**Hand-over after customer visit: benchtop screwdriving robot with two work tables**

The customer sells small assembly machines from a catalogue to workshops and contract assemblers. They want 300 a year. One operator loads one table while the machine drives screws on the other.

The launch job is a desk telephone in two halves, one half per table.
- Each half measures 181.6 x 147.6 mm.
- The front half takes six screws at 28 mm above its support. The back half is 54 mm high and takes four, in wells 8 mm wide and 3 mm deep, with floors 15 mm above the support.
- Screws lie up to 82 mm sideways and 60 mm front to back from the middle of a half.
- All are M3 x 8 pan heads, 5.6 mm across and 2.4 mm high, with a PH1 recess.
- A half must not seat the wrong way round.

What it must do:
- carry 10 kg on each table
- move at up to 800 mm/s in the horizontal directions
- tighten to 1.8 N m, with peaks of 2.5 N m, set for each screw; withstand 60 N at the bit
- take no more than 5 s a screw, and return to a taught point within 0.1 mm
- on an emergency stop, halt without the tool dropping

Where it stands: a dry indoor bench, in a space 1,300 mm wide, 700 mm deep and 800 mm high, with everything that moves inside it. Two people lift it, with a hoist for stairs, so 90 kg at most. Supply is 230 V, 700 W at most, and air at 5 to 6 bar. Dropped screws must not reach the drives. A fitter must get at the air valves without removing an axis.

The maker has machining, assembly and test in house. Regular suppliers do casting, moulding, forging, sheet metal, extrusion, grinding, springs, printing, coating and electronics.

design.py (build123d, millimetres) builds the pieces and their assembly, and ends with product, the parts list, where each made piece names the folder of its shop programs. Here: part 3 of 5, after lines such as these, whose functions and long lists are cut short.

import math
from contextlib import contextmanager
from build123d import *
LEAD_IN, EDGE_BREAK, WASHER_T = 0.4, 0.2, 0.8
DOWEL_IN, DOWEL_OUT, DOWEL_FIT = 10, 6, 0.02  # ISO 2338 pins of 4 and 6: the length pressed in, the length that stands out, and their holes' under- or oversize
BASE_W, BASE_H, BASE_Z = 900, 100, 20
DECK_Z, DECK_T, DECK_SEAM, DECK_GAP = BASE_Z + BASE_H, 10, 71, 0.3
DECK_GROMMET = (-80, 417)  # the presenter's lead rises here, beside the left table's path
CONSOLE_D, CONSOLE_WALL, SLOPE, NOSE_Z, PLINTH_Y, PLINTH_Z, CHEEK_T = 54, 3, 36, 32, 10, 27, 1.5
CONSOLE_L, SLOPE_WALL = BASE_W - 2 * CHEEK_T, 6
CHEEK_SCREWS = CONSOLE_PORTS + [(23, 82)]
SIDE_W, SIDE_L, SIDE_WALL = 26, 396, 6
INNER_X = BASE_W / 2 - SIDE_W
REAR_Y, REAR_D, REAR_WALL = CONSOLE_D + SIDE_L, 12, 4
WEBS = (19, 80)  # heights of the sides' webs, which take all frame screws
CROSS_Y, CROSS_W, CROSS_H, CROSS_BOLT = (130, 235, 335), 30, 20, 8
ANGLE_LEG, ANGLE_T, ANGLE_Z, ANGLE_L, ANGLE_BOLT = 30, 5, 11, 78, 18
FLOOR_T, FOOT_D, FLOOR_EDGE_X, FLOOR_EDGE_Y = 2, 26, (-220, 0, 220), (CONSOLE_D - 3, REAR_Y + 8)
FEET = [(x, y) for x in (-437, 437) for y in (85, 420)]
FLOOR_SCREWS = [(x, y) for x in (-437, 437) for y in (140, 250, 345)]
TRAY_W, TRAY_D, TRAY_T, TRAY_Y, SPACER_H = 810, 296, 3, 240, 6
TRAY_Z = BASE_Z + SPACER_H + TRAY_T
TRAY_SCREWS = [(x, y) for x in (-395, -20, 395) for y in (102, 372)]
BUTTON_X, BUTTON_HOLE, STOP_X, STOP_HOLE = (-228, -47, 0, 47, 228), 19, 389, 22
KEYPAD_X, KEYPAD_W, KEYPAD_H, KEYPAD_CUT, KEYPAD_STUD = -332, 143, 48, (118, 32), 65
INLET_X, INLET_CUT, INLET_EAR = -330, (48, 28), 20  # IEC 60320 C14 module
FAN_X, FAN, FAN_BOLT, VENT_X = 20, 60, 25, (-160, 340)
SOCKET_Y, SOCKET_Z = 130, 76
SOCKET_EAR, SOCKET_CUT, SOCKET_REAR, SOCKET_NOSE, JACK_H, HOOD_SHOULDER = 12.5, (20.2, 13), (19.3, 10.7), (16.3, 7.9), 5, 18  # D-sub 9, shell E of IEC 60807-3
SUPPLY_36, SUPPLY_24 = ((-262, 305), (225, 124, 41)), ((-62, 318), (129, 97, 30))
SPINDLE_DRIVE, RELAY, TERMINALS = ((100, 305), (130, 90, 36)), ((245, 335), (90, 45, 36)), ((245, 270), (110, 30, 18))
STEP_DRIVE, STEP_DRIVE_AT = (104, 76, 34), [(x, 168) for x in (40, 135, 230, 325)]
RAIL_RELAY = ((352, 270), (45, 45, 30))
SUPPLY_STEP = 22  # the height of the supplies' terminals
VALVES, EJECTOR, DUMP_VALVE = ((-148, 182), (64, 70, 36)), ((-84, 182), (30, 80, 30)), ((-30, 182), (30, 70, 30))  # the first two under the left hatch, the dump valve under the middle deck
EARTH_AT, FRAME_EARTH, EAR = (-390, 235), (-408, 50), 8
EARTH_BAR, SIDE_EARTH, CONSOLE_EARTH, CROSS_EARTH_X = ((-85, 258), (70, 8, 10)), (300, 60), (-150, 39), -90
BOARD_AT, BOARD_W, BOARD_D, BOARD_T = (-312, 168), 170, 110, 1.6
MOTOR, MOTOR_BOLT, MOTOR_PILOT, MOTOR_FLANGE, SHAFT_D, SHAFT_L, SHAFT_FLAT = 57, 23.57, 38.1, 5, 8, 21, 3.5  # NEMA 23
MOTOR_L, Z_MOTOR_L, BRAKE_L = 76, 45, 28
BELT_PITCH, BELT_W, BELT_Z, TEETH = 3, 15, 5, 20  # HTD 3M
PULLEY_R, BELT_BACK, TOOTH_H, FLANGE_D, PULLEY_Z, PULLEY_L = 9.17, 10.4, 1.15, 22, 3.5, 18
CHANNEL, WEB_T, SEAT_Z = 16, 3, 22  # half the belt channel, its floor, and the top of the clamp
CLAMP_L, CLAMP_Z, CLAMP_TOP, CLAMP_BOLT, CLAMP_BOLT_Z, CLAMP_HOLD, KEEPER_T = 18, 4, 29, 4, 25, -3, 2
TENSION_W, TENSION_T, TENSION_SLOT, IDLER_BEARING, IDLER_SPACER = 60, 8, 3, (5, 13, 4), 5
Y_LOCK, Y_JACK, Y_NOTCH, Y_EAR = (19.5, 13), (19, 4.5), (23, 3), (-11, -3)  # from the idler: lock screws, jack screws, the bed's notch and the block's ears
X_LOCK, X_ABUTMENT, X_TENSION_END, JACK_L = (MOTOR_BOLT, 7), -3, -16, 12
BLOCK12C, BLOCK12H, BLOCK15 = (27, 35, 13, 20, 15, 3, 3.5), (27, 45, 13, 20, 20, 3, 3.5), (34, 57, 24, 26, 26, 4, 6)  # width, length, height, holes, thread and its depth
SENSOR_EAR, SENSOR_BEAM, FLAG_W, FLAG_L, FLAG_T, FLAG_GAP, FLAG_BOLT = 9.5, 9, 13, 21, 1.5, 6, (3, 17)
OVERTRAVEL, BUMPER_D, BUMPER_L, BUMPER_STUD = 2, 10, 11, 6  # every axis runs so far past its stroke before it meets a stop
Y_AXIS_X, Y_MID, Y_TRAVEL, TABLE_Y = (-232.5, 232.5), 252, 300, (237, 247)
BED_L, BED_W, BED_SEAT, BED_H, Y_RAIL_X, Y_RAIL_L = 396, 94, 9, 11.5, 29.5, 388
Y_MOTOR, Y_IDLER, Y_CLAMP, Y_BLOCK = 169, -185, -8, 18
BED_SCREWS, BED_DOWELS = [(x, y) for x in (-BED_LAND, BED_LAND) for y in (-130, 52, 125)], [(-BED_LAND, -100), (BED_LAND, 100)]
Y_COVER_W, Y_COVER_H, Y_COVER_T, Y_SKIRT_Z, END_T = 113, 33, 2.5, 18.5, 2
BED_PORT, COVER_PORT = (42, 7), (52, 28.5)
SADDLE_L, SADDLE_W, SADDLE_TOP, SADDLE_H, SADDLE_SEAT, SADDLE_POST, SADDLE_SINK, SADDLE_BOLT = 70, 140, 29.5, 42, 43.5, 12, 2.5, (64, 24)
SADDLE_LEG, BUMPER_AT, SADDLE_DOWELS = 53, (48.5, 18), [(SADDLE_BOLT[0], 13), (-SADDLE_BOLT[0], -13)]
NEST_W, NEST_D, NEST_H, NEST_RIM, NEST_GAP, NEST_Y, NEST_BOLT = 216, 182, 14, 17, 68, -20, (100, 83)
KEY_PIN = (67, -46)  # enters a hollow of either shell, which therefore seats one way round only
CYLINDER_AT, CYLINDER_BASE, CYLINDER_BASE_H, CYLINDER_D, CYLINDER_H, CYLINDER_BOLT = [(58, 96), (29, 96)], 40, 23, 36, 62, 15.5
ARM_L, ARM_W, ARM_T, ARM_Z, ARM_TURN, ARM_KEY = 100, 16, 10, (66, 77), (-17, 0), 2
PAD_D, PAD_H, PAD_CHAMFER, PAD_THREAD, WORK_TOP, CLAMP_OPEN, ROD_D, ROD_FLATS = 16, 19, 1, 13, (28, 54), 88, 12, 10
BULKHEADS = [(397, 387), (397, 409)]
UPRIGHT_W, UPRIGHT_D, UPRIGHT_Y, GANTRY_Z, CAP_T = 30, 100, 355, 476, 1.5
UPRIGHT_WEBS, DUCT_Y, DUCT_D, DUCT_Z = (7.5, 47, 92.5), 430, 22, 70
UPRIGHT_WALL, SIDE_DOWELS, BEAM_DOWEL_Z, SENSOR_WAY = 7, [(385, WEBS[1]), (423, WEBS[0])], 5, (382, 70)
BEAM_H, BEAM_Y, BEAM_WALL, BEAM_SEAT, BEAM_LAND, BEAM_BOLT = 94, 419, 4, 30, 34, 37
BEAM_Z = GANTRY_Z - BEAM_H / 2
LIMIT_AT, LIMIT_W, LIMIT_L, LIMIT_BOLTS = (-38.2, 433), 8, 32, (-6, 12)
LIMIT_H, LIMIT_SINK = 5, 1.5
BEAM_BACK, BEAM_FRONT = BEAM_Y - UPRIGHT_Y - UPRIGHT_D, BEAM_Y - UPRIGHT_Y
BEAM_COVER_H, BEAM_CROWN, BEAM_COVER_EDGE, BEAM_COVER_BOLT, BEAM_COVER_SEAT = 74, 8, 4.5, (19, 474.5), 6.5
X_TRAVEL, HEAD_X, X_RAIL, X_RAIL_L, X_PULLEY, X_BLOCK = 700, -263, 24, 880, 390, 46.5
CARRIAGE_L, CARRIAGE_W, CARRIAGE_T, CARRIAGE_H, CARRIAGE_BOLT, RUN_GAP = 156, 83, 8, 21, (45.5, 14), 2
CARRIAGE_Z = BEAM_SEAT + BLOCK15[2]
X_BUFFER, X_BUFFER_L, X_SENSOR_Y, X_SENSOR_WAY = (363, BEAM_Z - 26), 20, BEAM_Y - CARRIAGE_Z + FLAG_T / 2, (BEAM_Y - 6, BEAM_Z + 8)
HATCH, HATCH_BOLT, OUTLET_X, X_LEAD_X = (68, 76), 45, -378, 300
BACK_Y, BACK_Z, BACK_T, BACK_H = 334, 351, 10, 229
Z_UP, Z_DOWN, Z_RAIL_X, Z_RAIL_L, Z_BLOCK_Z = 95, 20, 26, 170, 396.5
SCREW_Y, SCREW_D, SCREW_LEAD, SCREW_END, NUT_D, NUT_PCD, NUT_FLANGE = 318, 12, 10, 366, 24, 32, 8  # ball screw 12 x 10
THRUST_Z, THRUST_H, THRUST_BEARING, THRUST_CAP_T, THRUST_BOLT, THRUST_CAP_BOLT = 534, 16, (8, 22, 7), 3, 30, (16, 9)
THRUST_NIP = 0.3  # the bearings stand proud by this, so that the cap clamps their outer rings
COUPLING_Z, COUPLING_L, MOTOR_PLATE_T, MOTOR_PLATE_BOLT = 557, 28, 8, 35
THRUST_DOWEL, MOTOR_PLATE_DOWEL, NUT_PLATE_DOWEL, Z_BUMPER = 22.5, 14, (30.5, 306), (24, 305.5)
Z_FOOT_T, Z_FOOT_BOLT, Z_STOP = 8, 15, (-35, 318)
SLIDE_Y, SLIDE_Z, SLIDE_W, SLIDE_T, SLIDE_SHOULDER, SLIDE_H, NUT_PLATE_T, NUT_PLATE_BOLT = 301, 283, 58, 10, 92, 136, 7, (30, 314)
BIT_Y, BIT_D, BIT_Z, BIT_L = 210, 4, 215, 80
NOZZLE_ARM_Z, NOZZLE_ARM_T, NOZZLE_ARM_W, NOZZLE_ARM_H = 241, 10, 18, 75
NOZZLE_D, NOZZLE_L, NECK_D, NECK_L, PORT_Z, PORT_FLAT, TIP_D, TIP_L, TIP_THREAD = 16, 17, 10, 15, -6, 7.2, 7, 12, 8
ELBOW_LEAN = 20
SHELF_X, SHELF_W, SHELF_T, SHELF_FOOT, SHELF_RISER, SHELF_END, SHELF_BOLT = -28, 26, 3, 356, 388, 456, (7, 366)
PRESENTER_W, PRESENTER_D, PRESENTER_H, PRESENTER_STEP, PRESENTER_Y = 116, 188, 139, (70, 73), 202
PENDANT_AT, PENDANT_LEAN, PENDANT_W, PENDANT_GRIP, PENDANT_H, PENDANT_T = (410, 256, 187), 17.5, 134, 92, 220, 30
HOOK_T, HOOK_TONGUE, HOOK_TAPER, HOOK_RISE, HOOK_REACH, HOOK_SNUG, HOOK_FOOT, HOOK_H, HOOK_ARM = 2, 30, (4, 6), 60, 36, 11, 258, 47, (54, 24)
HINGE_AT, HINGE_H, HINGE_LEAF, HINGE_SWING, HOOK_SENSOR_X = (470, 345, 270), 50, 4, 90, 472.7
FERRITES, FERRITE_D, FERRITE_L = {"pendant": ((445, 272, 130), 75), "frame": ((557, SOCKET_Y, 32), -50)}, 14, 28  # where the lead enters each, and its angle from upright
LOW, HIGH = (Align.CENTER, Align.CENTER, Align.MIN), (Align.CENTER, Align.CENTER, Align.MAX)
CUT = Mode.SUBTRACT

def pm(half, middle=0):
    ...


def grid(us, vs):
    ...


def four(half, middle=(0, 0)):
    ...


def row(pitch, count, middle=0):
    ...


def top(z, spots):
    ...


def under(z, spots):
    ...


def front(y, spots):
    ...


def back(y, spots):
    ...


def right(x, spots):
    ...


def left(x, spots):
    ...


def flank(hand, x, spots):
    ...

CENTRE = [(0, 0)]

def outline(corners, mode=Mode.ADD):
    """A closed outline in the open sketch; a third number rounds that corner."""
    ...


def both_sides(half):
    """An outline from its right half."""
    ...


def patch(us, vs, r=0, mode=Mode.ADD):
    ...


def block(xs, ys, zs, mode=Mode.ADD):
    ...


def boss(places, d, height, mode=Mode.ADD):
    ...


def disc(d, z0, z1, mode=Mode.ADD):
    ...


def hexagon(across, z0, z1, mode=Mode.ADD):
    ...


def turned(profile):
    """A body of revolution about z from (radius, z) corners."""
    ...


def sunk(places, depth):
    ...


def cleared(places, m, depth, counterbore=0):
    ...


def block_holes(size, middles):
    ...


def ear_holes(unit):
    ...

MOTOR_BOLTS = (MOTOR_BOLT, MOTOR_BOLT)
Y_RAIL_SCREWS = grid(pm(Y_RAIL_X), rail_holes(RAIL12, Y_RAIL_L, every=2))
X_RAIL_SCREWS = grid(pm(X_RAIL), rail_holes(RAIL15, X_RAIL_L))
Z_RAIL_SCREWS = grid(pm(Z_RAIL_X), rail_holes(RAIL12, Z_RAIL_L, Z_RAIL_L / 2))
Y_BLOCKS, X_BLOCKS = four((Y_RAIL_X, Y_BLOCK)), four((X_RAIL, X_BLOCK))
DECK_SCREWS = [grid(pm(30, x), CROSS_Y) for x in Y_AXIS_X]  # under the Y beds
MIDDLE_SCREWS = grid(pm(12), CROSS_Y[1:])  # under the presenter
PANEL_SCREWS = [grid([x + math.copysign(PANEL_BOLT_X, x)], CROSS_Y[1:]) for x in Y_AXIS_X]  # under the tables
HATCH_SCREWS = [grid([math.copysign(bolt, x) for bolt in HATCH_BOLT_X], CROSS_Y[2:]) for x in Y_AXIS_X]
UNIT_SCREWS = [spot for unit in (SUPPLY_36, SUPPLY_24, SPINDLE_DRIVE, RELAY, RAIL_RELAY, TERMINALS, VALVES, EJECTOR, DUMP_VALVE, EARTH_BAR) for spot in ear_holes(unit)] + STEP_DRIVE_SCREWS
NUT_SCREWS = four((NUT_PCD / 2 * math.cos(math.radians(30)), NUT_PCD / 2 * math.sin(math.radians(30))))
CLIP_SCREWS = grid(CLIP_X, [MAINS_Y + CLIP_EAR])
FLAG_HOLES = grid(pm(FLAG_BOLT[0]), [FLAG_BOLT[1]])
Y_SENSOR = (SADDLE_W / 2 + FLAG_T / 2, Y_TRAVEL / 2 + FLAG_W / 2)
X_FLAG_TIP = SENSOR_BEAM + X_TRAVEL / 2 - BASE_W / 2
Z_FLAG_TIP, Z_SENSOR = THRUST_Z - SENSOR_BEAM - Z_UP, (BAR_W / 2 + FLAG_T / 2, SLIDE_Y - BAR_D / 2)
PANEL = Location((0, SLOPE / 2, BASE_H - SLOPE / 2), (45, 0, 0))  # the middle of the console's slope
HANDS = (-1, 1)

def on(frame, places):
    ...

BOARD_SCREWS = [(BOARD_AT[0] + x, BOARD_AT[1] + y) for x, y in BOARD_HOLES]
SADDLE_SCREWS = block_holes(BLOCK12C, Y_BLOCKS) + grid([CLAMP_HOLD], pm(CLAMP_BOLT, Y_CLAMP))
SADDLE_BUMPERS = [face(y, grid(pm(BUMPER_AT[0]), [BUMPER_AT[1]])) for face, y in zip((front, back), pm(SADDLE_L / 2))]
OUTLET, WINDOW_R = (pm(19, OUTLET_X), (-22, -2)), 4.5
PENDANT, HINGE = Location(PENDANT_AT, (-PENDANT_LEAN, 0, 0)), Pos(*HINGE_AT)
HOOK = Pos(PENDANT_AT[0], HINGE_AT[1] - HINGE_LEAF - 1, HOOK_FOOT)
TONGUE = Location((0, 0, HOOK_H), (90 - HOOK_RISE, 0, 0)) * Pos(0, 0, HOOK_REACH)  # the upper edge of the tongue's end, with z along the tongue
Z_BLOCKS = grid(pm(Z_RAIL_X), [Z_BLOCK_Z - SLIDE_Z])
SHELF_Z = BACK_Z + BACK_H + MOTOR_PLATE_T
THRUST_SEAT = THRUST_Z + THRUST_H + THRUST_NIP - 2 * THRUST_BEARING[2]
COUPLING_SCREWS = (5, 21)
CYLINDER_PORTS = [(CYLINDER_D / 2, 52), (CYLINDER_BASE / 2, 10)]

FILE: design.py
def make_cylinder():
    with BuildPart() as cylinder:
        with BuildSketch():
            RectangleRounded(CYLINDER_BASE, CYLINDER_BASE, 3)
        extrude(amount=CYLINDER_BASE_H)
        turned([(0, 0), (CYLINDER_D / 2, 0), (CYLINDER_D / 2, CYLINDER_H, 1.5), (0, CYLINDER_H)])
        disc(25, 8, 50, CUT)
        disc(ROD_D + 0.06, 50, CYLINDER_H, CUT)
        cleared(top(CYLINDER_BASE_H, four((CYLINDER_BOLT, CYLINDER_BOLT))), 3, CYLINDER_BASE_H)
        for x, z in CYLINDER_PORTS:
            boss(right(x, [(0, z)]), 5, -4.5, CUT)
    return cylinder.part


def make_piston_rod():
    """Origin at the rod's end, on which the arm lies."""
    piston = 50 - CLAMP_OPEN - ARM_KEY
    with BuildPart() as rod:
        disc(ROD_D, piston, 0)
        disc(24.9, piston - 10, piston)
        for side in HANDS:
            block(pm(ROD_D), (side * ROD_FLATS / 2, side * ROD_D), (-ARM_KEY - 1, 0), CUT)
        disc(6, -11, 0, CUT)
    return rod.part


def make_flow_control():
    """M5 stud along -z, tube port along +y."""
    with BuildPart() as valve:
        disc(5, -4, 0)
        disc(10, 0, 11)
        boss(back(0, [(0, 6)]), 9, 16)
        boss(back(8, [(0, 6)]), 4, 8, CUT)
        disc(5, 6, 11, CUT)
    return valve.part


def make_flow_needle():
    with BuildPart() as needle:
        disc(5, 7, 11)
        hexagon(8, 11, 14)
        hexagon(6, 14, 17)
        disc(3, 17, 21)
        disc(6, 21, 25)
    return needle.part


def make_bulkhead():
    with BuildPart() as union:
        disc(12, -DECK_T - 9, 0)
        hexagon(14, 0, 4)
        disc(11, 4, 12)
        disc(7, 12, 13.5)
        disc(10, 13.5, 15)
        disc(4, -DECK_T - 9, 15, CUT)
    return union.part

def make_regulator():
    """Origin at the shoulder under its bracket; G1/4 inlet behind, outlet elbow in front."""
    with BuildPart() as regulator:
        with BuildSketch():
            RectangleRounded(40, 40, 9)
        extrude(amount=-38)
        disc(30, 0, 11)
        turned([(0, 11), (14, 11), (14, 22), (13, 44, 3), (0, 44)])
        with PolarLocations(14.2, 12):
            with Locations((0, 0, 24)):
                Cylinder(1.2, 20, align=LOW, mode=CUT)
        boss(back(20, [(0, -19)]), 15, 14)
        boss(front(-20, [(0, -19)]), 17, 20)
        boss([Location((0, -32, -19), (0, 125, 0))], 13, 22)
    return regulator.part


def make_regulator_nut():
    with BuildPart() as nut:
        disc(38, 0, 3)
        with BuildSketch(Plane.XY.offset(3)):
            RegularPolygon(18.5, 8)
        extrude(amount=5)
        disc(30, 0, 8, CUT)
    return nut.part


def make_filter_bowl():
    with BuildPart() as bowl:
        turned([(13, 0), (15, 0), (15, -38, 9), (4, -38), (4, -44), (2.5, -44), (2.5, -50), (0, -50), (0, -36), (13, -36, 7)])
    return bowl.part


def make_gauge():
    with BuildPart() as gauge:
        hexagon(12, 0, 6)
        turned([(0, 6), (21, 6, 2), (21, 28), (19, 28), (19, 26.5), (0, 26.5)])
    return gauge.part


def eared_case(size):
    width, depth, height = size
    block(pm(width / 2), pm(depth / 2), (0, height))
    block(pm(width / 2 + EAR), pm(min(depth / 2, 20)), (0, 2))
    cleared(top(2, ear_holes(((0, 0), size))), 3, 2)


def terminal_row(size, side, count, pitch):
    """Screw terminals on a step along the front (-1) or rear (1) edge."""
    width, depth, height = size
    block(pm(count * pitch / 2 + 1), (side * (depth / 2 - 12), side * depth / 2), (height - 8, height), CUT)
    boss(top(height - 8, grid(row(pitch, count), [side * (depth / 2 - 6)])), 0.7 * pitch, 2)


def make_supply(size):
    """Its output terminals lie in front, its mains terminals behind, under a cover."""
    width, depth, height = size
    with BuildPart() as supply:
        eared_case(size)
        for side in HANDS:
            block(pm(20), (side * (depth / 2 - 12), side * depth / 2), (SUPPLY_STEP - 2, height - 1 - side), CUT)
            boss(top(SUPPLY_STEP - 2, grid(row(9.5, 4), [side * (depth / 2 - 6)])), 6.5, 2)
        with BuildSketch(Plane.XY.offset(height)):
            with GridLocations(9, 32, int(width / 9) - 2, 2):
                Rectangle(4, 26)
        extrude(amount=-1, mode=CUT)
    return supply.part


def make_earth_bar():
    with BuildPart() as bar:
        eared_case(EARTH_BAR[1])
        boss(top(EARTH_BAR[1][2], grid(row(9, 7), [0])), 5.5, -2, CUT)
    return bar.part


def make_drive(size):
    with BuildPart() as drive:
        eared_case(size)
        for side in HANDS:
            terminal_row(size, side, 12, 5)
        with BuildSketch(Plane.XZ):
            with Locations(*grid(row(8, int(size[0] / 8) - 1), [7])):
                Rectangle(5, 8)  # heat sink
        extrude(amount=size[1], both=True, mode=CUT)
    return drive.part


def make_switchgear(size):
    with BuildPart() as unit:
        eared_case(size)
        for side in HANDS:
            terminal_row(size, side, int(size[0] / 9) - 1, 9)
    return unit.part


def make_valve_bank():
    width, depth, height = VALVES[1]
    with BuildPart() as bank:
        eared_case((width, depth, 16))
        for x in row(20, 3):
            block(pm(9, x), pm(depth / 2 - 2), (16, height - 6))
        boss(top(height - 6, grid(row(20, 3), (-20, -4, 12))), 10, 6)
        boss(back(depth / 2, [(20, 9)]), 12, 10)
    return bank.part


def make_ejector():
    width, depth, height = EJECTOR[1]
    with BuildPart() as ejector:
        eared_case((width, depth, height - 6))
        boss(top(height - 6, grid([0], (-30, 30))), 11, 6)
        block(pm(12), pm(14), (height - 6, height))  # vacuum switch
    return ejector.part


def make_dump_valve():
    width, depth, height = DUMP_VALVE[1]
    with BuildPart() as valve:
        eared_case((width, depth, height - 6))
        boss(top(height - 6, grid([0], (5, 25))), 12, 6)
        block(pm(11), (-depth / 2, -8), (height - 6, height))  # coil
    return valve.part


# ================================================================ controls
def make_button():
    with BuildPart() as button:
        turned([(0, -30), (7, -30), (7, -18), (BUTTON_HOLE / 2, -18), (BUTTON_HOLE / 2, 0), (11, 0), (11, 0.8), (9.5, 2), (8, 2), (8, 1), (7, 1), (7, 2, 0.4), (0, 2)])
    return button.part


def make_stop_switch():
    with BuildPart() as switch:
        turned([(0, -33), (9, -33), (9, -16), (STOP_HOLE / 2, -16), (STOP_HOLE / 2, 0), (16, 0), (16, 14, 1), (0, 14)])
    return switch.part


def make_stop_knob():
    with BuildPart() as knob:
        turned([(0, 14), (12, 14), (12, 16), (20, 16, 1), (20, 24, 2.5), (11, 26), (11, 25), (0, 25)])
    return knob.part


KEYPAD_KEYS = grid([-53], (13, 0, -13)) + grid((-38, -23, -7), [-13]) + grid(row(15.7, 4, 30), (13, 1)) + grid((14, 47), [-13])


def make_keypad():
    with BuildPart() as keypad:
        with BuildSketch():
            RectangleRounded(KEYPAD_W, KEYPAD_H, 4)
        extrude(amount=3)
        chamfer(keypad.faces().sort_by(Axis.Z)[-1].edges(), 1.2)
        with BuildSketch(Plane.XY.offset(2)):
            RectangleRounded(KEYPAD_W - 6, KEYPAD_H - 5, 3)
        extrude(amount=1, mode=CUT)
        with BuildSketch():
            RectangleRounded(KEYPAD_CUT[0] - 1, KEYPAD_CUT[1] - 1, 4)
        extrude(amount=-14)
        boss(top(0, grid(pm(KEYPAD_STUD), [0])), 3, -10)
    return keypad.part


def make_pane(width, height, thickness, r=1):
    with BuildPart() as pane:
        with BuildSketch():
            RectangleRounded(width, height, r)
        extrude(amount=thickness)
    return pane.part


def make_key_mat(spots, size):
    """Keys on the web that joins them, which lies under the face."""
    us, vs = zip(*spots)
    with BuildPart() as mat:
        with BuildSketch():
            with Locations(*spots):
                RectangleRounded(*size, 2)
        extrude(amount=1.5)
        block((min(us), max(us)), (min(vs), max(vs)), (0, 0.4))
    return mat.part


def make_keypad_face():
    with BuildPart() as face:
        add(make_pane(KEYPAD_W - 6, KEYPAD_H - 5, 0.8, 3))
        add(make_key_mat(KEYPAD_KEYS, (12.5, 9)), mode=CUT)
    return face.part


PENDANT_KEYS = grid(row(13.8, 5), row(11, 6, 43)) + grid((-27.5, 0, 27.5), (85, 96)) + grid(pm(13.8), [90.5]) + [(0, 110)]
PENDANT_PLUG, PLUG_SCREWS = under(0, [(-4, 8)])[0], grid(pm(SOCKET_EAR), [0])


def make_pendant():
    """Origin: the face's lower edge."""
    head, grip = PENDANT_W / 2, PENDANT_GRIP / 2
    with BuildPart() as pendant:
        with BuildSketch(Plane.XZ):
            outline(both_sides([(grip, 0, 8), (grip + 1, 104, 20), (head, 133, 12), (head, PENDANT_H, 8)]))
        extrude(amount=-PENDANT_T)
        fillet(pendant.faces().sort_by(Axis.Y)[-1].edges(), 6)
        with BuildSketch(Plane.YZ):  # the grip thins toward the plug
            outline([(16, 0), (PENDANT_T, 0), (PENDANT_T, 133)])
        extrude(amount=head, both=True, mode=CUT)
        fillet(pendant.faces().sort_by(Axis.Y)[0].edges(), 2.5)
        with BuildSketch(Plane.XZ):
            patch(pm(head - 6), (138, PENDANT_H - 6), 4)
            outline(both_sides([(grip - 7, 7, 4), (grip - 6, 107, 12), (head - 9, 131, 2)]))
        extrude(amount=-1.2, mode=CUT)
        boss(back(0, grid(pm(grip + 2), row(11, 8, 55))), 5, PENDANT_T, CUT)  # grip ribs
        boss(front(1.2, grid((-49, -40), [122])), 3, 0.8)
        boss(front(1.2, [(40, 123)]), 9, 1.2)
        slot = Plane(PENDANT.inverse() * HOOK * TONGUE)  # takes the hook's tongue, and its mouth is flared
        with BuildSketch(slot.offset(-HOOK_SNUG)) as throat:
            patch(pm(HOOK_TONGUE / 2 + 0.2), (-HOOK_T - 0.2, 0))
        extrude(throat.sketch, HOOK_SNUG, mode=CUT)
        with BuildSketch(slot.offset(-HOOK_SNUG - 20)) as mouth:
            patch(pm(HOOK_TONGUE / 2 + 11), (-HOOK_T - 11, 11))
        loft([throat.sketch, mouth.sketch], mode=CUT)
        boss(on(PENDANT_PLUG, top(0, PLUG_SCREWS)), 3, -5, CUT)
        with Locations(*front(2, CENTRE)):
            add(make_key_mat(PENDANT_KEYS, (11.5, 8.5)), mode=CUT)
    return pendant.part


def make_dsub_hood(length, shell=0):
    with BuildPart() as hood:
        with BuildSketch(Plane.XZ):
            outline(both_sides([(16, 0), (16, HOOD_SHOULDER), (9.3, HOOD_SHOULDER), (9.3, length - 12, 3), (6, length - 8)]))
        extrude(amount=7.5, both=True)
        disc(9, length - 8, length)
        cleared(top(HOOD_SHOULDER, PLUG_SCREWS), 3, HOOD_SHOULDER)
        if shell:
            with BuildSketch():
                RectangleRounded(SOCKET_NOSE[0] + 1.6, SOCKET_NOSE[1] + 1.6, 3.3)
                RectangleRounded(SOCKET_NOSE[0] + 0.2, SOCKET_NOSE[1] + 0.2, 2.6, mode=CUT)
            extrude(amount=-shell)
    return hood.part


def make_thumbscrew():
    with BuildPart() as screw:
        turned([(0, -4), (1.5, -4), (1.5, HOOD_SHOULDER), (2.8, HOOD_SHOULDER), (2.8, HOOD_SHOULDER + 14, 0.8), (0, HOOD_SHOULDER + 14)])
    return screw.part


def make_jack_post():
    with BuildPart() as post:
        disc(3, -6, 0)
        hexagon(4.75, 0, JACK_H)
        disc(3, 0.6, JACK_H, CUT)
    return post.part


def make_ferrite():
    with BuildPart() as ferrite:
        turned([(2.5, 0), (FERRITE_D / 2, 0, 3), (FERRITE_D / 2, FERRITE_L, 3), (2.5, FERRITE_L)])
    return ferrite.part


def make_pendant_socket():
    with BuildPart() as socket:
        with BuildSketch():
            RectangleRounded(13, 32, 2)
        extrude(amount=1)
        for (length, width), r, height in ((SOCKET_REAR, 3, -8), (SOCKET_NOSE, 2.5, 1 + JACK_H)):
            with BuildSketch():
                RectangleRounded(width, length, r)
            extrude(amount=height)
        cleared(top(1, grid([0], pm(SOCKET_EAR))), 3, 1)
    return socket.part


def make_mains_inlet():
    with BuildPart() as inlet:
        with BuildSketch():
            RectangleRounded(INLET_CUT[0] + 8, 2 * INLET_EAR + 9, 4)
        extrude(amount=2)
        with BuildSketch():
            RectangleRounded(INLET_CUT[0] - 0.6, INLET_CUT[1] - 0.6, 3)
        extrude(amount=-42)
        block((10, 21), pm(9), (2, 6))  # rocker
        cleared(top(2, grid([0], pm(INLET_EAR))), 3, 2)
    return inlet.part


def make_mains_plug():
    with BuildPart() as plug:
        with BuildSketch():
            RectangleRounded(22, 26, 4)
        extrude(amount=26)
        boss(left(-11, [(0, 19)]), 11, 22)
    return plug.part


def make_fan():
    with BuildPart() as fan:
        with BuildSketch():
            RectangleRounded(FAN, FAN, 4)
            Circle(FAN / 2 - 2, mode=CUT)
            Circle(12)
            with PolarLocations(20, 7):
                Rectangle(19, 4, rotation=20)
            with Locations(*four((FAN_BOLT, FAN_BOLT))):
                Circle(2, mode=CUT)
        extrude(amount=20)
    return fan.part


def make_earth_lug():
    with BuildPart() as lug:
        disc(9, 0, 0.8)
        block(pm(2.5), (0, 16), (0, 0.8))
        block(pm(2.5), (8, 16), (0, 5))
        disc(4.3, 0, 0.8, CUT)
    return lug.part


# ================================================================ screw presenter; origin at its front, underside
PRESENTER_SIDE = [(0, 0), (PRESENTER_D, 0), (PRESENTER_D - 2, PRESENTER_H, 8), (PRESENTER_STEP[0] + 6, PRESENTER_H, 8), PRESENTER_STEP, (0, PRESENTER_STEP[1], 2)]
PRESENTER_FACE = Location((0, *PRESENTER_STEP), (90 - math.degrees(math.atan2(6, PRESENTER_H - PRESENTER_STEP[1])), 0, 0))


def make_presenter():
    step_y, step_z = PRESENTER_STEP
    with BuildPart() as housing:
        with BuildSketch(Plane.YZ):
            outline(PRESENTER_SIDE)
        extrude(amount=PRESENTER_W / 2 - 1.5, both=True)
        block(pm(52), (90, 134), (step_z + 5, PRESENTER_H), CUT)  # hopper
        block(pm(PRESENTER_W), (88, 140), (PRESENTER_H - 2.5, PRESENTER_H), CUT)
        boss(front(134, [(0, PRESENTER_H - 12)]), 7, 14)  # brush shaft
        block((-8, 12), (step_y - 1, 91), (step_z, step_z + 12), CUT)
        block(pm(5), (37, 134), (step_z, step_z + 2.5))  # feed rail
        block(pm(1.6), (37, 90), (step_z + 0.5, step_z + 2.5), CUT)
        block((9, 17), (40, step_y + 4), (step_z + 13, step_z + 16))  # hold-down
        boss(top(step_z, [(13, 44), (13, 56)]), 4, 18)
        block((21, 31), (step_y - 1, step_y + 4), (step_z + 11, step_z + 21))
        screws = front(0, grid(row(25.5, 3, -2.5), [24]))
        boss(screws, 9, -1.5, CUT)
        boss(sunk(screws, 1.5), 6, 1.4)
        block((-42, -32), (0, 10), (8, 13), CUT)
    return housing.part


def make_presenter_side():
    with BuildPart() as side:
        with BuildSketch(Plane.YZ):
            outline(PRESENTER_SIDE)
            with Locations(*grid(row(10, 3, 126), row(12, 3, 86)), *grid(row(10, 3, 166), row(12, 6, 68))):
                Rectangle(3, 7, mode=CUT)
            patch((102, 126), pm(3, PRESENTER_H), mode=CUT)
        extrude(amount=0.75, both=True)
        boss(right(-0.75, [(168, 132), (88, 132), (52, 66), (8, 37), (180, 30), (42, 18)]), 4.5, 1.5, CUT)
    return side.part


def make_pickup_station():
    step_z, pickup = PRESENTER_STEP[1], BIT_Y - PRESENTER_Y
    with BuildPart() as station:
        block(pm(34), (2, 36), (step_z, step_z + 1))
        block(pm(19), (-2, 2), (step_z - 2, step_z + 1))
        with BuildSketch(Plane.XZ):
            outline(both_sides([(14, 44, 2), (14, step_z), (5, step_z), (5, 58, 2)]))
        extrude(amount=2)
        add(make_presenter(), mode=CUT)
        boss(front(-2, grid(pm(9), (51, 64))), 4.5, 1.5)
        boss(top(step_z + 1, [(0, pickup + 12)]), 28, 0.6)  # the disc that separates the screws
        with Locations((0, pickup + 12, step_z + 1)):
            with PolarLocations(12, 4):
                Cylinder(1.6, 0.6, align=LOW, mode=CUT)
        boss(top(step_z + 1, [(0, pickup + 12), (-21, 31), (21, 31)]), 4.5, 1.8)
    return station.part


def make_cuboid(width, depth, height):
    with BuildPart() as piece:
        Box(width, depth, height, align=LOW)
        chamfer(piece.faces().sort_by(Axis.Z)[-1].edges(), 0.6)
    return piece.part


COUNTER_WINDOW = (0.5, 6.5)


def make_counter_display():
    return make_pane(28, 12, 1)


def make_counter_panel():
    with BuildPart() as panel:
        add(make_pane(46, 32, 0.6, 3))
        boss(top(0.6, grid((-15, -3, 14), [-9])), 6.5, 0.6)
        boss(top(0.6, [(5.5, -9)]), 4, 0.6)
        add(Pos(*COUNTER_WINDOW) * make_counter_display(), mode=CUT)
    return panel.part


# ================================================================ workpieces: the two halves of a desk telephone
WORK_W, WORK_D = NEST_W - 2 * NEST_RIM - 0.4, NEST_D - 2 * NEST_RIM - 0.4
PHONE_BOSSES = [(6, 12), (-9, -26), (-48, -26), (-74, -26), (-37, 33), (-18, 33)]
PHONE_WELLS, WELL_FLOOR = [(76, 30), (72, -60), (-82, -52), (-82, 30)], 15


def make_phone_front():
    with BuildPart() as shell:
        with BuildSketch():
            RectangleRounded(WORK_W, WORK_D, 9)
        extrude(amount=13)
        with BuildSketch(Plane.XY.offset(2)):
            RectangleRounded(WORK_W - 4, WORK_D - 4, 7)
        extrude(amount=11, mode=CUT)
        with BuildSketch(Plane.XY.offset(2)):
            patch((-54, 34), (-70, -24), 4)  # speaker box
            patch((-52, 32), (-68, -26), 2, CUT)
            patch((42, 76), (-16, 34), 2)  # display well
            patch((44, 74), (-14, 32), 1, CUT)
        extrude(amount=18)
        with BuildSketch(Plane.XY.offset(2)):
            with Locations((6, -47)):
                for r in (20, 15, 10, 5):
                    Circle(r)
                    Circle(r - 2, mode=CUT)
        extrude(amount=6)
        with BuildSketch(Plane.XY.offset(2)):  # the handset's cradles
            patch((-86, -57), (-68, -28), 12)
            patch((48, 86), (-66, -26), 12)
        extrude(amount=19)
        fillet(shell.faces().filter_by(Axis.Z).group_by(Axis.Z)[-1].edges(), 9)
        boss(top(2, PHONE_BOSSES + [(58, 48)]), 6, WORK_TOP[0] - 3.6)
        boss(top(0, [KEY_PIN]), 24, 12, CUT)  # the cradle is hollow
    return shell.part


def make_phone_board():
    with BuildPart() as board:
        with BuildSketch():
            outline([(-82, -31), (39, -31), (39, 38), (73, 38), (73, 58), (44, 58), (44, 46), (-82, 46)])
            with Locations(*PHONE_BOSSES):
                Circle(1.7, mode=CUT)
        extrude(amount=-1.6)
    return board.part


def make_phone_back():
    def tier(z, xs, ys, r):
        with BuildSketch(Plane.XY.offset(z)) as sketch:
            patch(xs, ys, r)
        return sketch.sketch

    with BuildPart() as shell:
        extrude(tier(0, pm(WORK_W / 2), pm(WORK_D / 2), 9), 18)
        fillet(shell.faces().sort_by(Axis.Z)[-1].edges(), 4)
        loft([tier(18, (-78, 62), (-68, 68), 10), tier(26, (-70, 50), (-61, 65), 8), tier(40, (-63, 41), (-52, 60), 6)])
        loft([tier(40, (-56, 41), (3, 58), 5), tier(WORK_TOP[1], (-50, 39), (8, 50), 5)])
        with BuildSketch(Plane.XY.offset(40)):  # slots for the stand, and the cable well
            for x in (-42, -10):
                patch(pm(4, x), (-42, -6), 1)
            patch((10, 34), (-20, -2), 1)
        extrude(amount=-4, mode=CUT)
        with BuildSketch(Plane.XY.offset(20)):
            with Locations(*grid([-72], row(6, 8, -25))):
                Rectangle(8, 2.5)
        extrude(amount=20, mode=CUT)
        boss(top(WELL_FLOOR, PHONE_WELLS + [(0, -62)]), 8, 30, CUT)  # screw wells, and a hole in the front slope
        extrude(tier(0, pm(WORK_W / 2 - 2), pm(WORK_D / 2 - 2), 7), 10, mode=CUT)
        boss(top(0, [(-KEY_PIN[0], -KEY_PIN[1])]), 16, 10)  # houses the line socket
    return shell.part


# ================================================================ assembly plan: each copy's place, body and way in
PLACES, BODIES, JOINS, STEPS = {}, {"frame": []}, [], [[]]
UP, DOWN, FORE, AFT, LEFTWARD, RIGHTWARD = (0, 0, 1), (0, 0, -1), (0, -1, 0), (0, 1, 0), (-1, 0, 0), (1, 0, 0)


def point(frame, *xyz):
    return [round(v, 4) for v in (frame * Pos(*xyz)).position]


def way(frame, direction=UP):
    return tuple(round(v, 5) + 0 for v in (frame * Pos(*direction)).position - frame.position)


def copies(name, places, body="frame"):
    known = PLACES.setdefault(name, [])
    names = []
    for place in places if isinstance(places, list) else [places]:
        known.append(place)
        names.append(f"{name}-{len(known)}")
    BODIES.setdefault(body, []).extend(names)
    return names


def step(names, come=UP, travel=60):
    """Come is a direction, a list of moves from the place outward, or a word for what is formed in place."""
    how = {"in_place": come} if isinstance(come, str) else {"path": [list(leg) for leg in come]} if isinstance(come, list) else {"from": list(come), "travel": travel}
    STEPS[-1].append({"put": names, **how})
    return names


def put(name, places, come=None, body="frame", travel=60):
    """Without a way given, a piece comes along its own z."""
    first = places[0] if isinstance(places, list) else places
    return step(copies(name, places, body), come or way(first), travel)


def screws(name, places, body="frame"):
    """Screws, set screws and the ball screw's locknut go on with threadlocker, except those of earth lugs and deck plates, which seat on bare metal."""
    return put(name, places, body=body, travel=int(name.rpartition("x")[2]) + 8)


def unit(parts, come=UP, travel=60, body="frame"):
    """The parts of one bought unit, each (name, place) or (name, place, body)."""
    return step([copy for part in parts for copy in copies(part[0], part[1], part[2] if len(part) > 2 else body)], come, travel)


def join(first, second, how):
    JOINS.extend([a, b, how] for a in first for b in second)


def dowels(name, places, host, body="frame"):
    """Pins pressed into a face."""
    join(put(name, sunk(places, DOWEL_IN), body=body, travel=20), host, "press")


@contextmanager
def group(name, come=UP, travel=100):
    STEPS.append([])
    yield
    steps = STEPS.pop()
    STEPS[-1].append({"group": name, "steps": steps})
    step(["@" + name], come, travel)


JOINTS, COUPLES, DRIVES, STOPS, LOOPS = [], [], [], [], []


def joint(name, kind, base, moves, at, axis, **more):
    JOINTS.append({"name": name, "type": kind, "on": base, "moves": moves, "at": list(at), "axis": list(axis), **more})


def stop(name, at, first, second):
    STOPS.append({"joint": name, "at": at, "between": [first[0], second[0]]})


SLOPE_FRAME = Pos(0, 0, BASE_Z) * PANEL
REAR_MID = BASE_Z + BASE_H / 2
WEB_Z = [BASE_Z + z for z in WEBS]


def fit_earth(place, wall):
    """A stud that holds nothing else, on bare metal."""
    screws("Button screw M4x10", on(place, under(-wall, CENTRE)))
    for name, z in (("Toothed washer", 0), ("Earth lug", 0.5), ("Nut M4", 1.3)):
        put(name, place * Pos(0, 0, z))


def bond(places):
    """The lug of a lead from the earth bar, on bare metal."""
    for name, z in (("Toothed washer", 0), ("Earth lug", 0.5)):
        put(name, sunk(places, -z), travel=12)
    screws("Button screw M4x8", sunk(places, -1.3))


CROSS_BONDS = [place * Rot(0, 0, 90) for y in CROSS_Y for place in back(y + CROSS_W / 2, [(CROSS_EARTH_X, WEB_Z[1])])]
SIDE_BONDS = [flank(-hand, hand * INNER_X, [SIDE_EARTH])[0] * Rot(0, 0, 180) for hand in HANDS]
CONSOLE_BOND = back(CONSOLE_D, [CONSOLE_EARTH])[0] * Rot(0, 0, -90)


def build_frame():
    put("Cross member", top(WEB_Z[1], grid([0], CROSS_Y)))
    bond(CROSS_BONDS)
    for hand, name, lug in zip(HANDS, ("Left side", "Right side"), SIDE_BONDS):
        side = put(name, Pos(hand * BASE_W / 2, CONSOLE_D, BASE_Z), (hand, 0, 0))
        dowels("Dowel", flank(hand, hand * BASE_W / 2, [(y, BASE_Z + z) for y, z in SIDE_DOWELS]), side)
        join(put("Long duct bush", flank(hand, hand * INNER_X, [(DUCT_Y, DUCT_Z)])), side, "press")
        bond([lug])
        screws("Sunk screw M5x40", flank(hand, hand * BASE_W / 2, [(y, WEB_Z[1]) for middle in CROSS_Y for y in pm(CROSS_BOLT, middle)]))
    with group("console", FORE):
        put("Console", Pos(0, 0, BASE_Z))
        behind = lambda xs: on(SLOPE_FRAME, under(-SLOPE_WALL, grid(xs, [0])))
        put("Push button", on(SLOPE_FRAME, top(0, grid(BUTTON_X, [0]))))
        put("Button nut", behind(BUTTON_X), travel=90)
        at = SLOPE_FRAME * Pos(STOP_X, 0, 0)
        unit([("Stop switch", at), ("Stop knob", at)], way(at))
        put("Stop nut", behind([STOP_X]), travel=90)
        at = SLOPE_FRAME * Pos(KEYPAD_X, 0, 0)
        unit([("Keypad", at), ("Keypad keys", at * Pos(0, 0, 2)), ("Keypad face", at * Pos(0, 0, 2)), ("Keypad display", at * Pos(-26.5, 4, 2.8))], way(at))
        put("Nut M3", behind(pm(KEYPAD_STUD, KEYPAD_X)), travel=90)
        bond([CONSOLE_BOND])
        for hand in HANDS:
            put("Corner angle", Location((hand * INNER_X, CONSOLE_D, BASE_Z + ANGLE_Z), (0, 0, 90 * (hand > 0))), AFT)
            screws("Cap screw M5x12", back(CONSOLE_D + ANGLE_T, grid([hand * (INNER_X - ANGLE_BOLT)], WEB_Z)))
            put("Console cheek", Pos(hand * (BASE_W - CHEEK_T) / 2 - CHEEK_T / 2, 0, BASE_Z) * Plane.YZ.location, (hand, 0, 0))
            screws("Button screw M3x8", flank(hand, hand * BASE_W / 2, [(y, BASE_Z + z) for y, z in CHEEK_SCREWS]))
    for hand in HANDS:
        screws("Cap screw M5x16", flank(-hand, hand * (INNER_X - ANGLE_T), grid([CONSOLE_D + ANGLE_BOLT], WEB_Z)))
    with group("rear rail", AFT):
        put("Rear rail", Pos(0, REAR_Y, BASE_Z))
        face = REAR_Y + REAR_WALL
        put("Fan", front(REAR_Y, [(FAN_X, REAR_MID)]))
        screws("Button screw M4x12", back(face, four((FAN_BOLT, FAN_BOLT), (FAN_X, REAR_MID))))
        unit([("Mains inlet", back(face, [(INLET_X, REAR_MID)])), ("Mains plug", back(face + 2, [(INLET_X - 10, REAR_MID)]))], AFT)
        screws("Button screw M3x6", back(face + 2, grid([INLET_X], pm(INLET_EAR, REAR_MID))))
        fit_earth(front(REAR_Y, [FRAME_EARTH])[0] * Rot(0, 0, -90), REAR_WALL)
    screws("Cap screw M5x16", back(face, grid(pm(INNER_X + SIDE_W / 2), WEB_Z)))
    put("Pendant socket", right(BASE_W / 2, [(SOCKET_Y, SOCKET_Z)]))
    put("Jack post", right(BASE_W / 2 + 1, grid(pm(SOCKET_EAR, SOCKET_Y), [SOCKET_Z])))


def build_electrics():
    with group("floor and tray", DOWN, 150):
        put("Tray", Pos(0, TRAY_Y, TRAY_Z - TRAY_T))
        for name, (spot, _) in (("Motor supply", SUPPLY_36), ("Logic supply", SUPPLY_24), ("Spindle drive", SPINDLE_DRIVE), ("Safety relay", RELAY),
                                ("Rail relay", RAIL_RELAY), ("Terminal block", TERMINALS), ("Valve bank", VALVES), ("Ejector", EJECTOR), ("Dump valve", DUMP_VALVE), ("Earth bar", EARTH_BAR)):
            put(name, top(TRAY_Z, [spot]))
        put("Stepper drive", [place * Rot(0, 0, 90) for place in top(TRAY_Z, STEP_DRIVE_AT)])
        put("Cable clip", top(TRAY_Z, CLIP_SCREWS))
        screws("Cap screw M3x6", top(TRAY_Z + 2, UNIT_SCREWS + CLIP_SCREWS))
        put("Board spacer", top(TRAY_Z, BOARD_SCREWS))
        put("Motion board", top(TRAY_Z + SPACER_H, [BOARD_AT]))
        screws("Cap screw M3x12", top(TRAY_Z + SPACER_H + BOARD_T, BOARD_SCREWS))
        fit_earth(Pos(*EARTH_AT, TRAY_Z), TRAY_T)
        put("Tray spacer", top(BASE_Z, TRAY_SCREWS), DOWN)
        put("Floor", Pos(0, Y_MID, BASE_Z - FLOOR_T), DOWN)
        screws("Button screw M3x12", under(BASE_Z - FLOOR_T, TRAY_SCREWS))
    screws("Button screw M4x8", under(BASE_Z - FLOOR_T, FLOOR_SCREWS))
    screws("Button screw M3x6", under(BASE_Z - FLOOR_T, grid(FLOOR_EDGE_X, FLOOR_EDGE_Y)))
    put("Foot", under(BASE_Z - FLOOR_T, FEET))


def build_deck():
    for name, x in zip(("Left deck", "Right deck", "Middle deck"), (*Y_AXIS_X, 0)):
        plate = put(name, Pos(x, Y_MID, DECK_Z))
        if x:
            dowels("Small dowel", on(Pos(x, Y_MID, DECK_Z), top(0, BED_DOWELS)), plate)
    screws("Sunk screw M5x20", top(DECK_Z, DECK_SCREWS[0] + DECK_SCREWS[1] + MIDDLE_SCREWS))


def close_deck(k):
    """The base is wired from above, and only then closed; the table is pushed aside for the screws."""
    side, hand, frame, lift = ("Left", "Right")[k], HANDS[k], Pos(Y_AXIS_X[k], Y_MID, DECK_Z), DECK_T + 0.5
    spots = [(hand * x, y) for x, y in BULKHEADS]
    with group(f"{side.lower()} panel", [(0, 0, lift), (hand * 18, 0, 0), (0, 0, 26), (0, -460, 0)]):
        put(f"{side} panel", frame)
        put("Bulkhead union", top(DECK_Z, spots))
        put("Bulkhead nut", under(DECK_Z - DECK_T, spots))
    hatch = put(f"{side} hatch", frame, [(0, 0, lift), (-hand * 6, 0, 0), (0, -460, 0)])
    if hand < 0:
        join(put("Deck grommet", top(DECK_Z - DECK_T, [DECK_GROMMET])), hatch, "snap")
    screws("Sunk screw M5x20", top(DECK_Z, PANEL_SCREWS[k] + HATCH_SCREWS[k]))
    fit_flag(Location((Y_AXIS_X[k], TABLE_Y[k], DECK_Z), (0, 0, 90 - 90 * hand)) * Pos(SADDLE_W / 2, 0, FLAG_GAP) * Plane.YZ.location, f"table {k + 1}")


def fit_x_tensioner(at, beam):
    x, lock = X_LOCK
    dowels("Small dowel", on(at, under(0, grid(pm(x), [X_ABUTMENT]))), beam)
    put("Tension block", at, way(at, DOWN))
    slots = grid(pm(x), [lock])
    put("Washer M4", on(at, under(-TENSION_T, slots)))
    screws("Cap screw M4x16", on(at, under(-TENSION_T - WASHER_T, slots)))
    screws("Set screw M4x12", on(at, front(X_ABUTMENT - 2 - JACK_L, grid(pm(x), [-TENSION_T / 2]))))


def fit_y_tensioner(at):
    put("Y tension block", at, DOWN)
    screws("Button screw M4x16", on(at, top(BED_SEAT, grid(pm(Y_LOCK[0]), [Y_LOCK[1]]))))
    screws("Set screw M4x12", on(at, front(Y_NOTCH[1] - JACK_L, grid(pm(Y_JACK[0]), [Y_JACK[1]]))))


def build_belt_drive(axis, frame, body, motor_y, idler_y, clamp_y):
    """Motor, pulley, idler, belt and clamp of one axis; the names of belt and clamp start with its letter. The jack screws set 110 N a strand."""
    out, within = way(frame), way(frame, DOWN)
    rotor, wheel, letter = f"{axis} rotor", f"{axis} idler", axis[0].upper()
    at = frame * Pos(0, motor_y, 0)
    motor = unit([("Stepper stator", at), ("Stepper rotor", at, rotor)], within, 100)
    pulley = put("Pulley", at * Pos(0, 0, PULLEY_Z), body=rotor, travel=80)
    screws("Set screw M4x4", on(at, back(SHAFT_FLAT + 4, [(0, PULLEY_Z + PULLEY_L / 2)])), rotor)
    joint(rotor, "hinge", "frame", rotor, point(at, 0, 0, 0), out)
    at = frame * Pos(0, idler_y, 0)
    screws("Cap screw M4x12", on(frame, under(-MOTOR_FLANGE, four(MOTOR_BOLTS, (0, motor_y)))))
    put("Idler spacer", at, travel=80)
    rise = IDLER_SPACER + IDLER_BEARING[2]
    with group(wheel, out):
        idler = put("Idler", at * Pos(0, 0, PULLEY_Z), body=wheel)
        for z in (IDLER_SPACER + rise, IDLER_SPACER):
            rings = unit([("Idler outer ring", at * Pos(0, 0, z), wheel), ("Idler inner ring", at * Pos(0, 0, z))], within)
            join(rings[:1], idler, "press")
            if z > IDLER_SPACER:
                put("Idler spacer", at * Pos(0, 0, rise), within)
    screws("Button screw M5x25", [at * Pos(0, 0, 2 * rise)])
    joint(wheel, "hinge", "frame", wheel, point(at, 0, 0, rise), out)
    belt = put(f"{letter} belt", frame * Pos(0, (motor_y + idler_y) / 2, BELT_Z), "wound")  # an endless belt, laid over both wheels with the idler slack
    at = frame * Pos(0, clamp_y, 0)
    clamp = put(f"{letter} belt clamp", at, body=body, travel=80)
    put("Belt keeper", on(at, right(BELT_BACK, CENTRE)), out, body, 80)
    screws("Button screw M3x8", on(at, right(BELT_BACK + KEEPER_T, grid(pm(CLAMP_BOLT), [CLAMP_BOLT_Z]))), body)
    COUPLES.append({"follows": rotor, "drive": axis, "ratio": 360 / (TEETH * BELT_PITCH), "between": pulley + clamp, "belt": belt[0]})
    COUPLES.append({"follows": wheel, "drive": rotor, "between": idler + pulley, "belt": belt[0]})
    # 2.2 N m holding, 1.0 N m at 667 rpm and 0.9 N m at 800 rpm, on a pitch radius of 9.55
    DRIVES.append({"joint": axis, "by": motor, "rated": 85, "peak": 210, "speed": 800})


def fit_sensor(place, body="frame"):
    put("Home sensor", place, body=body)
    screws("Button screw M3x8", on(place, top(2, grid([0], pm(SENSOR_EAR)))), body)


def fit_flag(place, body):
    put("Home flag", place, body=body, travel=20)
    screws("Button screw M3x6", on(place, top(FLAG_T, FLAG_HOLES)), body)

def build_y_module(k):
    axis, body, frame = f"y{k + 1}", f"table {k + 1}", Pos(Y_AXIS_X[k], Y_MID, DECK_Z)
    y = TABLE_Y[k] - Y_MID
    at = frame * Pos(0, y, 0)
    joint(axis, "slide", "frame", body, point(at, 0, 0, SEAT_Z), AFT, range=list(pm(Y_TRAVEL / 2 + OVERTRAVEL, -y)), after={"z": Z_UP})
    with group(f"{axis} module", UP, 150):
        put("Y bed", frame)
        put("Y rail", on(frame, top(BED_SEAT, grid(pm(Y_RAIL_X), [0]))))
        screws("Cap screw M3x10", on(frame, top(BED_SEAT + 3.5, Y_RAIL_SCREWS)))
        for end in HANDS:
            put("Short block", on(at, top(BED_SEAT, grid(pm(Y_RAIL_X), [end * Y_BLOCK]))), (0, end, 0), body, 260)
        fit_y_tensioner(frame * Pos(0, Y_IDLER, 0))
        build_belt_drive(axis, frame, body, Y_MOTOR, Y_IDLER, y + Y_CLAMP)
        saddle = put("Saddle", at, body=body)
        screws("Button screw M3x8", on(at, top(SADDLE_TOP - SADDLE_SINK, SADDLE_SCREWS[:-2])), body)
        screws("Button screw M3x10", on(at, top(SADDLE_TOP - SADDLE_SINK, SADDLE_SCREWS[-2:])), body)
        dowels("Small dowel", on(at, top(SADDLE_H, SADDLE_DOWELS)), saddle, body)
        bumpers = [put("Bumper", on(at, places), body=body, travel=12) for places in SADDLE_BUMPERS]
    screws("Cap screw M4x16", on(frame, top(BED_H - 4.5, BED_SCREWS)))
    for end, pair in zip(HANDS, bumpers):
        face = frame * Rot(0, 0, 90 + 90 * end) * front(-BED_L / 2, CENTRE)[0]
        # A pair of bumpers takes the 4.6 J of a loaded table at full speed in 4.3, where the belt clamp has 6.5 to the wheel
        stop(axis, end * (Y_TRAVEL / 2 + OVERTRAVEL) - y, pair, put("Y end plate", face, travel=16))
        screws("Pan screw M4x10", on(face, top(END_T, grid(pm(BED_PORT[0]), [BED_PORT[1]]))))
        if end < 0:
            put("Y cover", frame)
        screws("Pan screw M3x8", on(face, top(END_T, grid(pm(COVER_PORT[0]), [COVER_PORT[1]]))))
    fit_sensor(frame * Pos(HANDS[k] * Y_SENSOR[0], Y_SENSOR[1], 0))


BEAM = Plane((0, BEAM_Y, BEAM_Z), x_dir=DOWN, z_dir=FORE).location
HEAD = Pos(HEAD_X, 0, 0)
ELBOW = HEAD * front(BIT_Y - PORT_FLAT, [(0, NOZZLE_ARM_Z + PORT_Z)])[0] * Rot(0, 0, ELBOW_LEAN)


def fit_upright(hand, carriage):
    name, x, webs = "Left upright" if hand < 0 else "Right upright", hand * BASE_W / 2, [UPRIGHT_Y + web for web in UPRIGHT_WEBS]
    with group(name.lower(), (hand, 0, 0)):
        post = put(name, Pos(x, UPRIGHT_Y, BASE_Z))
        join(put("Duct bush", flank(-hand, x + hand * UPRIGHT_WALL, grid([DUCT_Y], (DUCT_Z, BEAM_Z)))), post, "press")
        stop("x", hand * (X_TRAVEL / 2 + OVERTRAVEL) - HEAD_X, carriage, put("X buffer", flank(-hand, x, [X_BUFFER])))
        if hand < 0:
            fit_sensor(right(x, [(X_SENSOR_Y, BEAM_Z)])[0] * Rot(0, 0, 90))
        put("Upright cap", Pos(x + hand * UPRIGHT_W / 2, UPRIGHT_Y, GANTRY_Z))
        screws("Button screw M3x8", top(GANTRY_Z + CAP_T, grid([x + hand * UPRIGHT_W / 2], webs[::2])))
    screws("Button screw M6x45", flank(hand, x + hand * UPRIGHT_W, grid(webs[1:], pm(BEAM_BOLT, BEAM_Z))))


def screw_upright_down(hand):
    screws("Button screw M6x45", flank(hand, hand * (BASE_W / 2 + UPRIGHT_W), grid([UPRIGHT_Y + web for web in UPRIGHT_WEBS[:2]], WEB_Z)))


def screw_beam_cover(hand):
    screws("Sunk screw M4x16", on(BEAM, top(BEAM_FRONT + BEAM_COVER_SEAT, grid(pm(BEAM_COVER_BOLT[0]), [hand * BEAM_COVER_BOLT[1]]))))


def build_gantry():
    """Beam, head and left upright seat on the left side's dowels; the right upright then slides onto those of beam and right side."""
    at = BEAM * Pos(0, HEAD_X, 0)
    joint("x", "slide", "frame", "head", point(at, 0, 0, CARRIAGE_Z), RIGHTWARD, range=list(pm(X_TRAVEL / 2 + OVERTRAVEL, -HEAD_X)), after={"z": Z_UP, "hook": HINGE_SWING})
    with group("gantry", [(-DOWEL_OUT - 2, 0, 0), (0, 0, 200)]):
        beam = put("Beam", BEAM)
        join(put("Grommet", on(BEAM, under(BEAM_BACK + BEAM_WALL, [(0, X_LEAD_X)]))), beam, "snap")
        join(put("Outlet grommet", Pos(OUTLET_X, BEAM_Y - sum(OUTLET[1]) / 2, GANTRY_Z)), beam, "snap")
        put("X rail", on(BEAM, top(BEAM_SEAT, grid(pm(X_RAIL), [0]))))
        screws("Cap screw M4x16", on(BEAM, top(BEAM_SEAT + 7, X_RAIL_SCREWS)))
        for end in HANDS:
            put("X block", on(at, top(BEAM_SEAT, grid(pm(X_RAIL), [end * X_BLOCK]))), (end, 0, 0), "head", 720)
        for end in HANDS:
            limit = BEAM * Location((LIMIT_AT[0], end * LIMIT_AT[1], BEAM_SEAT - 1), (0, 0, 90 - 90 * end))
            put("Limit sensor", limit)
            screws("Button screw M3x8", on(limit, top(LIMIT_H - LIMIT_SINK, grid([0], LIMIT_BOLTS))))
            dowels("Dowel", flank(end, end * BASE_W / 2, grid([BEAM_Y - BEAM_DOWEL_Z], pm(BEAM_BOLT, BEAM_Z))), beam)
        fit_x_tensioner(BEAM * Pos(0, -X_PULLEY, 0), beam)
        build_belt_drive("x", BEAM, "head", X_PULLEY, -X_PULLEY, HEAD_X)
        put("Beam hatch", on(BEAM, under(BEAM_BACK, [(0, -X_PULLEY)])))
        screws("Button screw M3x6", on(BEAM, under(BEAM_BACK - CAP_T, grid([0], pm(HATCH_BOLT, -X_PULLEY)))))
        with group("carriage", FORE):
            carriage = put("Carriage", at * Pos(0, 0, CARRIAGE_Z), body="head")
            fit_flag(at * Location((0, X_FLAG_TIP, CARRIAGE_Z), (0, 180, 0)), "head")
            dowels("Small dowel", on(at, top(CARRIAGE_Z + CARRIAGE_H, grid(pm(CARRIAGE_BOLT[0]), [0]))), carriage, "head")
        screws("Cap screw M4x8", on(at, top(CARRIAGE_Z + CARRIAGE_T - 4.5, block_holes(BLOCK15, X_BLOCKS))), "head")
        screws("Cap screw M3x10", on(at, top(CARRIAGE_Z + CARRIAGE_T - 3.5, grid([CLAMP_HOLD], pm(CLAMP_BOLT)))), "head")
        fit_upright(-1, carriage)
        put("Beam cover", BEAM * Pos(0, 0, BEAM_FRONT))
        screw_beam_cover(-1)
        build_z_axis()
        build_driver()
    screw_upright_down(-1)
    fit_upright(1, carriage)
    screw_upright_down(1)
    screw_beam_cover(1)


def build_z_axis():
    plate, axis, slide = HEAD * Pos(0, BACK_Y, BACK_Z), HEAD * Pos(0, SCREW_Y, 0), HEAD * Pos(0, SLIDE_Y, SLIDE_Z)
    level = lambda z: axis * Pos(0, 0, z)
    joint("z", "slide", "head", "slide", point(axis, 0, 0, Z_BLOCK_Z), UP, range=[-Z_DOWN - OVERTRAVEL, Z_UP + OVERTRAVEL])
    back_plate = put("Back plate", plate, FORE, "head")
    screws("Cap screw M5x16", on(HEAD, front(BACK_Y + 5.5, four(CARRIAGE_BOLT[::-1], (0, BEAM_Z)))), "head")
    put("Z rail", on(plate, front(0, grid(pm(Z_RAIL_X), [Z_RAIL_L / 2]))), body="head")
    screws("Cap screw M3x10", on(plate, front(-3.5, Z_RAIL_SCREWS)), "head")
    put("Long block", on(HEAD, front(BACK_Y, grid(pm(Z_RAIL_X), [Z_BLOCK_Z]))), UP, "slide", 200)
    nut_z, thrust_top = SLIDE_Z + SLIDE_H + NUT_PLATE_T, THRUST_Z + THRUST_H + THRUST_NIP
    with group("z foot", DOWN, 40):
        put("Z foot", plate, body="head")
        put("Nut M5", on(HEAD, under(BACK_Z - Z_FOOT_T, [Z_STOP])), body="head")
        lower_stop = screws("Cap screw M5x35", on(HEAD, under(SLIDE_Z + SLIDE_SHOULDER - Z_DOWN - OVERTRAVEL - 35, [Z_STOP])), "head")
    screws("Cap screw M4x16", on(plate, under(-Z_FOOT_T, grid(pm(Z_FOOT_BOLT), [BACK_T / 2]))), "head")
    carrier = put("Z slide", slide, FORE, "slide")
    stop("z", -Z_DOWN - OVERTRAVEL, carrier, lower_stop)
    screws("Cap screw M3x20", on(slide, front(3, block_holes(BLOCK12H, Z_BLOCKS))), "slide")
    dowels("Small dowel", on(HEAD, top(SLIDE_Z + SLIDE_H, grid(pm(NUT_PLATE_DOWEL[0]), [NUT_PLATE_DOWEL[1]]))), carrier, "slide")
    nut_plate = put("Nut plate", level(SLIDE_Z + SLIDE_H), UP, "slide", 170)
    screws("Cap screw M4x16", on(HEAD, top(nut_z, grid(pm(NUT_PLATE_BOLT[0]), [NUT_PLATE_BOLT[1]]))), "slide")
    ball_screw = unit([("Ball screw", level(THRUST_SEAT), "z rotor"), ("Ball nut", level(nut_z), "slide")], UP, 220)
    screws("Cap screw M3x10", on(axis, top(nut_z + NUT_FLANGE - 3.5, NUT_SCREWS)), "slide")
    with group("thrust bearing"):
        put("Thrust block", level(THRUST_Z), body="head")
        fit_sensor(HEAD * under(THRUST_Z, [Z_SENSOR])[0], "head")
        bumpers = put("Bumper", on(HEAD, under(THRUST_Z, grid(pm(Z_BUMPER[0]), [Z_BUMPER[1]]))), body="head")
    stop("z", Z_UP + OVERTRAVEL, nut_plate, bumpers)
    join(put("Small dowel", on(HEAD, back(BACK_Y - DOWEL_OUT, grid(pm(THRUST_DOWEL), [THRUST_Z + THRUST_H / 2]))), body="head", travel=20), back_plate, "press")
    screws("Cap screw M5x20", on(HEAD, back(BACK_Y + BACK_T, grid(pm(THRUST_BOLT), [THRUST_Z + THRUST_H / 2]))), "head")
    for z in (THRUST_SEAT, THRUST_SEAT + THRUST_BEARING[2]):
        unit([("Thrust outer ring", level(z), "head"), ("Thrust inner ring", level(z), "z rotor")])
    put("Locknut", level(thrust_top), body="z rotor")  # tightened against the screw's flat before the cap surrounds it
    put("Thrust cap", level(thrust_top), body="head")
    screws("Cap screw M3x8", on(axis, top(thrust_top + THRUST_CAP_T, four(THRUST_CAP_BOLT))), "head")
    put("Coupling", level(COUPLING_Z), body="z rotor")
    dowels("Small dowel", on(plate, top(BACK_H, grid(pm(MOTOR_PLATE_DOWEL), [BACK_T / 2]))), back_plate, "head")
    put("Motor plate", level(BACK_Z + BACK_H), body="head")
    screws("Cap screw M4x16", on(HEAD, top(SHELF_Z, grid(pm(MOTOR_PLATE_BOLT), [BACK_Y + BACK_T / 2]))), "head")
    face = level(SHELF_Z) * Rot(180, 0, 0)
    motor = unit([("Z stator", face), ("Z rotor", face, "z rotor"), ("Z brake", face * Pos(0, 0, -Z_MOTOR_L))], body="head")
    screws("Cap screw M4x12", on(axis, top(SHELF_Z + MOTOR_FLANGE, four(MOTOR_BOLTS))), "head")
    for flat, z in zip((2.5, SHAFT_FLAT), COUPLING_SCREWS):
        screws("Set screw M4x6", on(axis, front(-flat - 6, [(0, COUPLING_Z + z)])), "z rotor")
    put("Chain shelf", HEAD * Pos(SHELF_X, SHELF_RISER, SHELF_Z), body="head")
    screws("Button screw M4x10", on(HEAD, top(SHELF_Z + SHELF_T, grid(pm(SHELF_BOLT[0], SHELF_X), [SHELF_BOLT[1]]))), "head")
    joint("z rotor", "hinge", "head", "z rotor", point(axis, 0, 0, THRUST_SEAT), UP)
    COUPLES.append({"follows": "z rotor", "drive": "z", "ratio": -360 / SCREW_LEAD, "between": ball_screw, "unit": True})
    # 0.7 N m holding and 0.27 N m at 1500 rpm, through a lead of 10 at 90%
    DRIVES.append({"joint": "z", "by": motor[:2], "rated": 150, "peak": 350, "speed": 250, "brake": True})
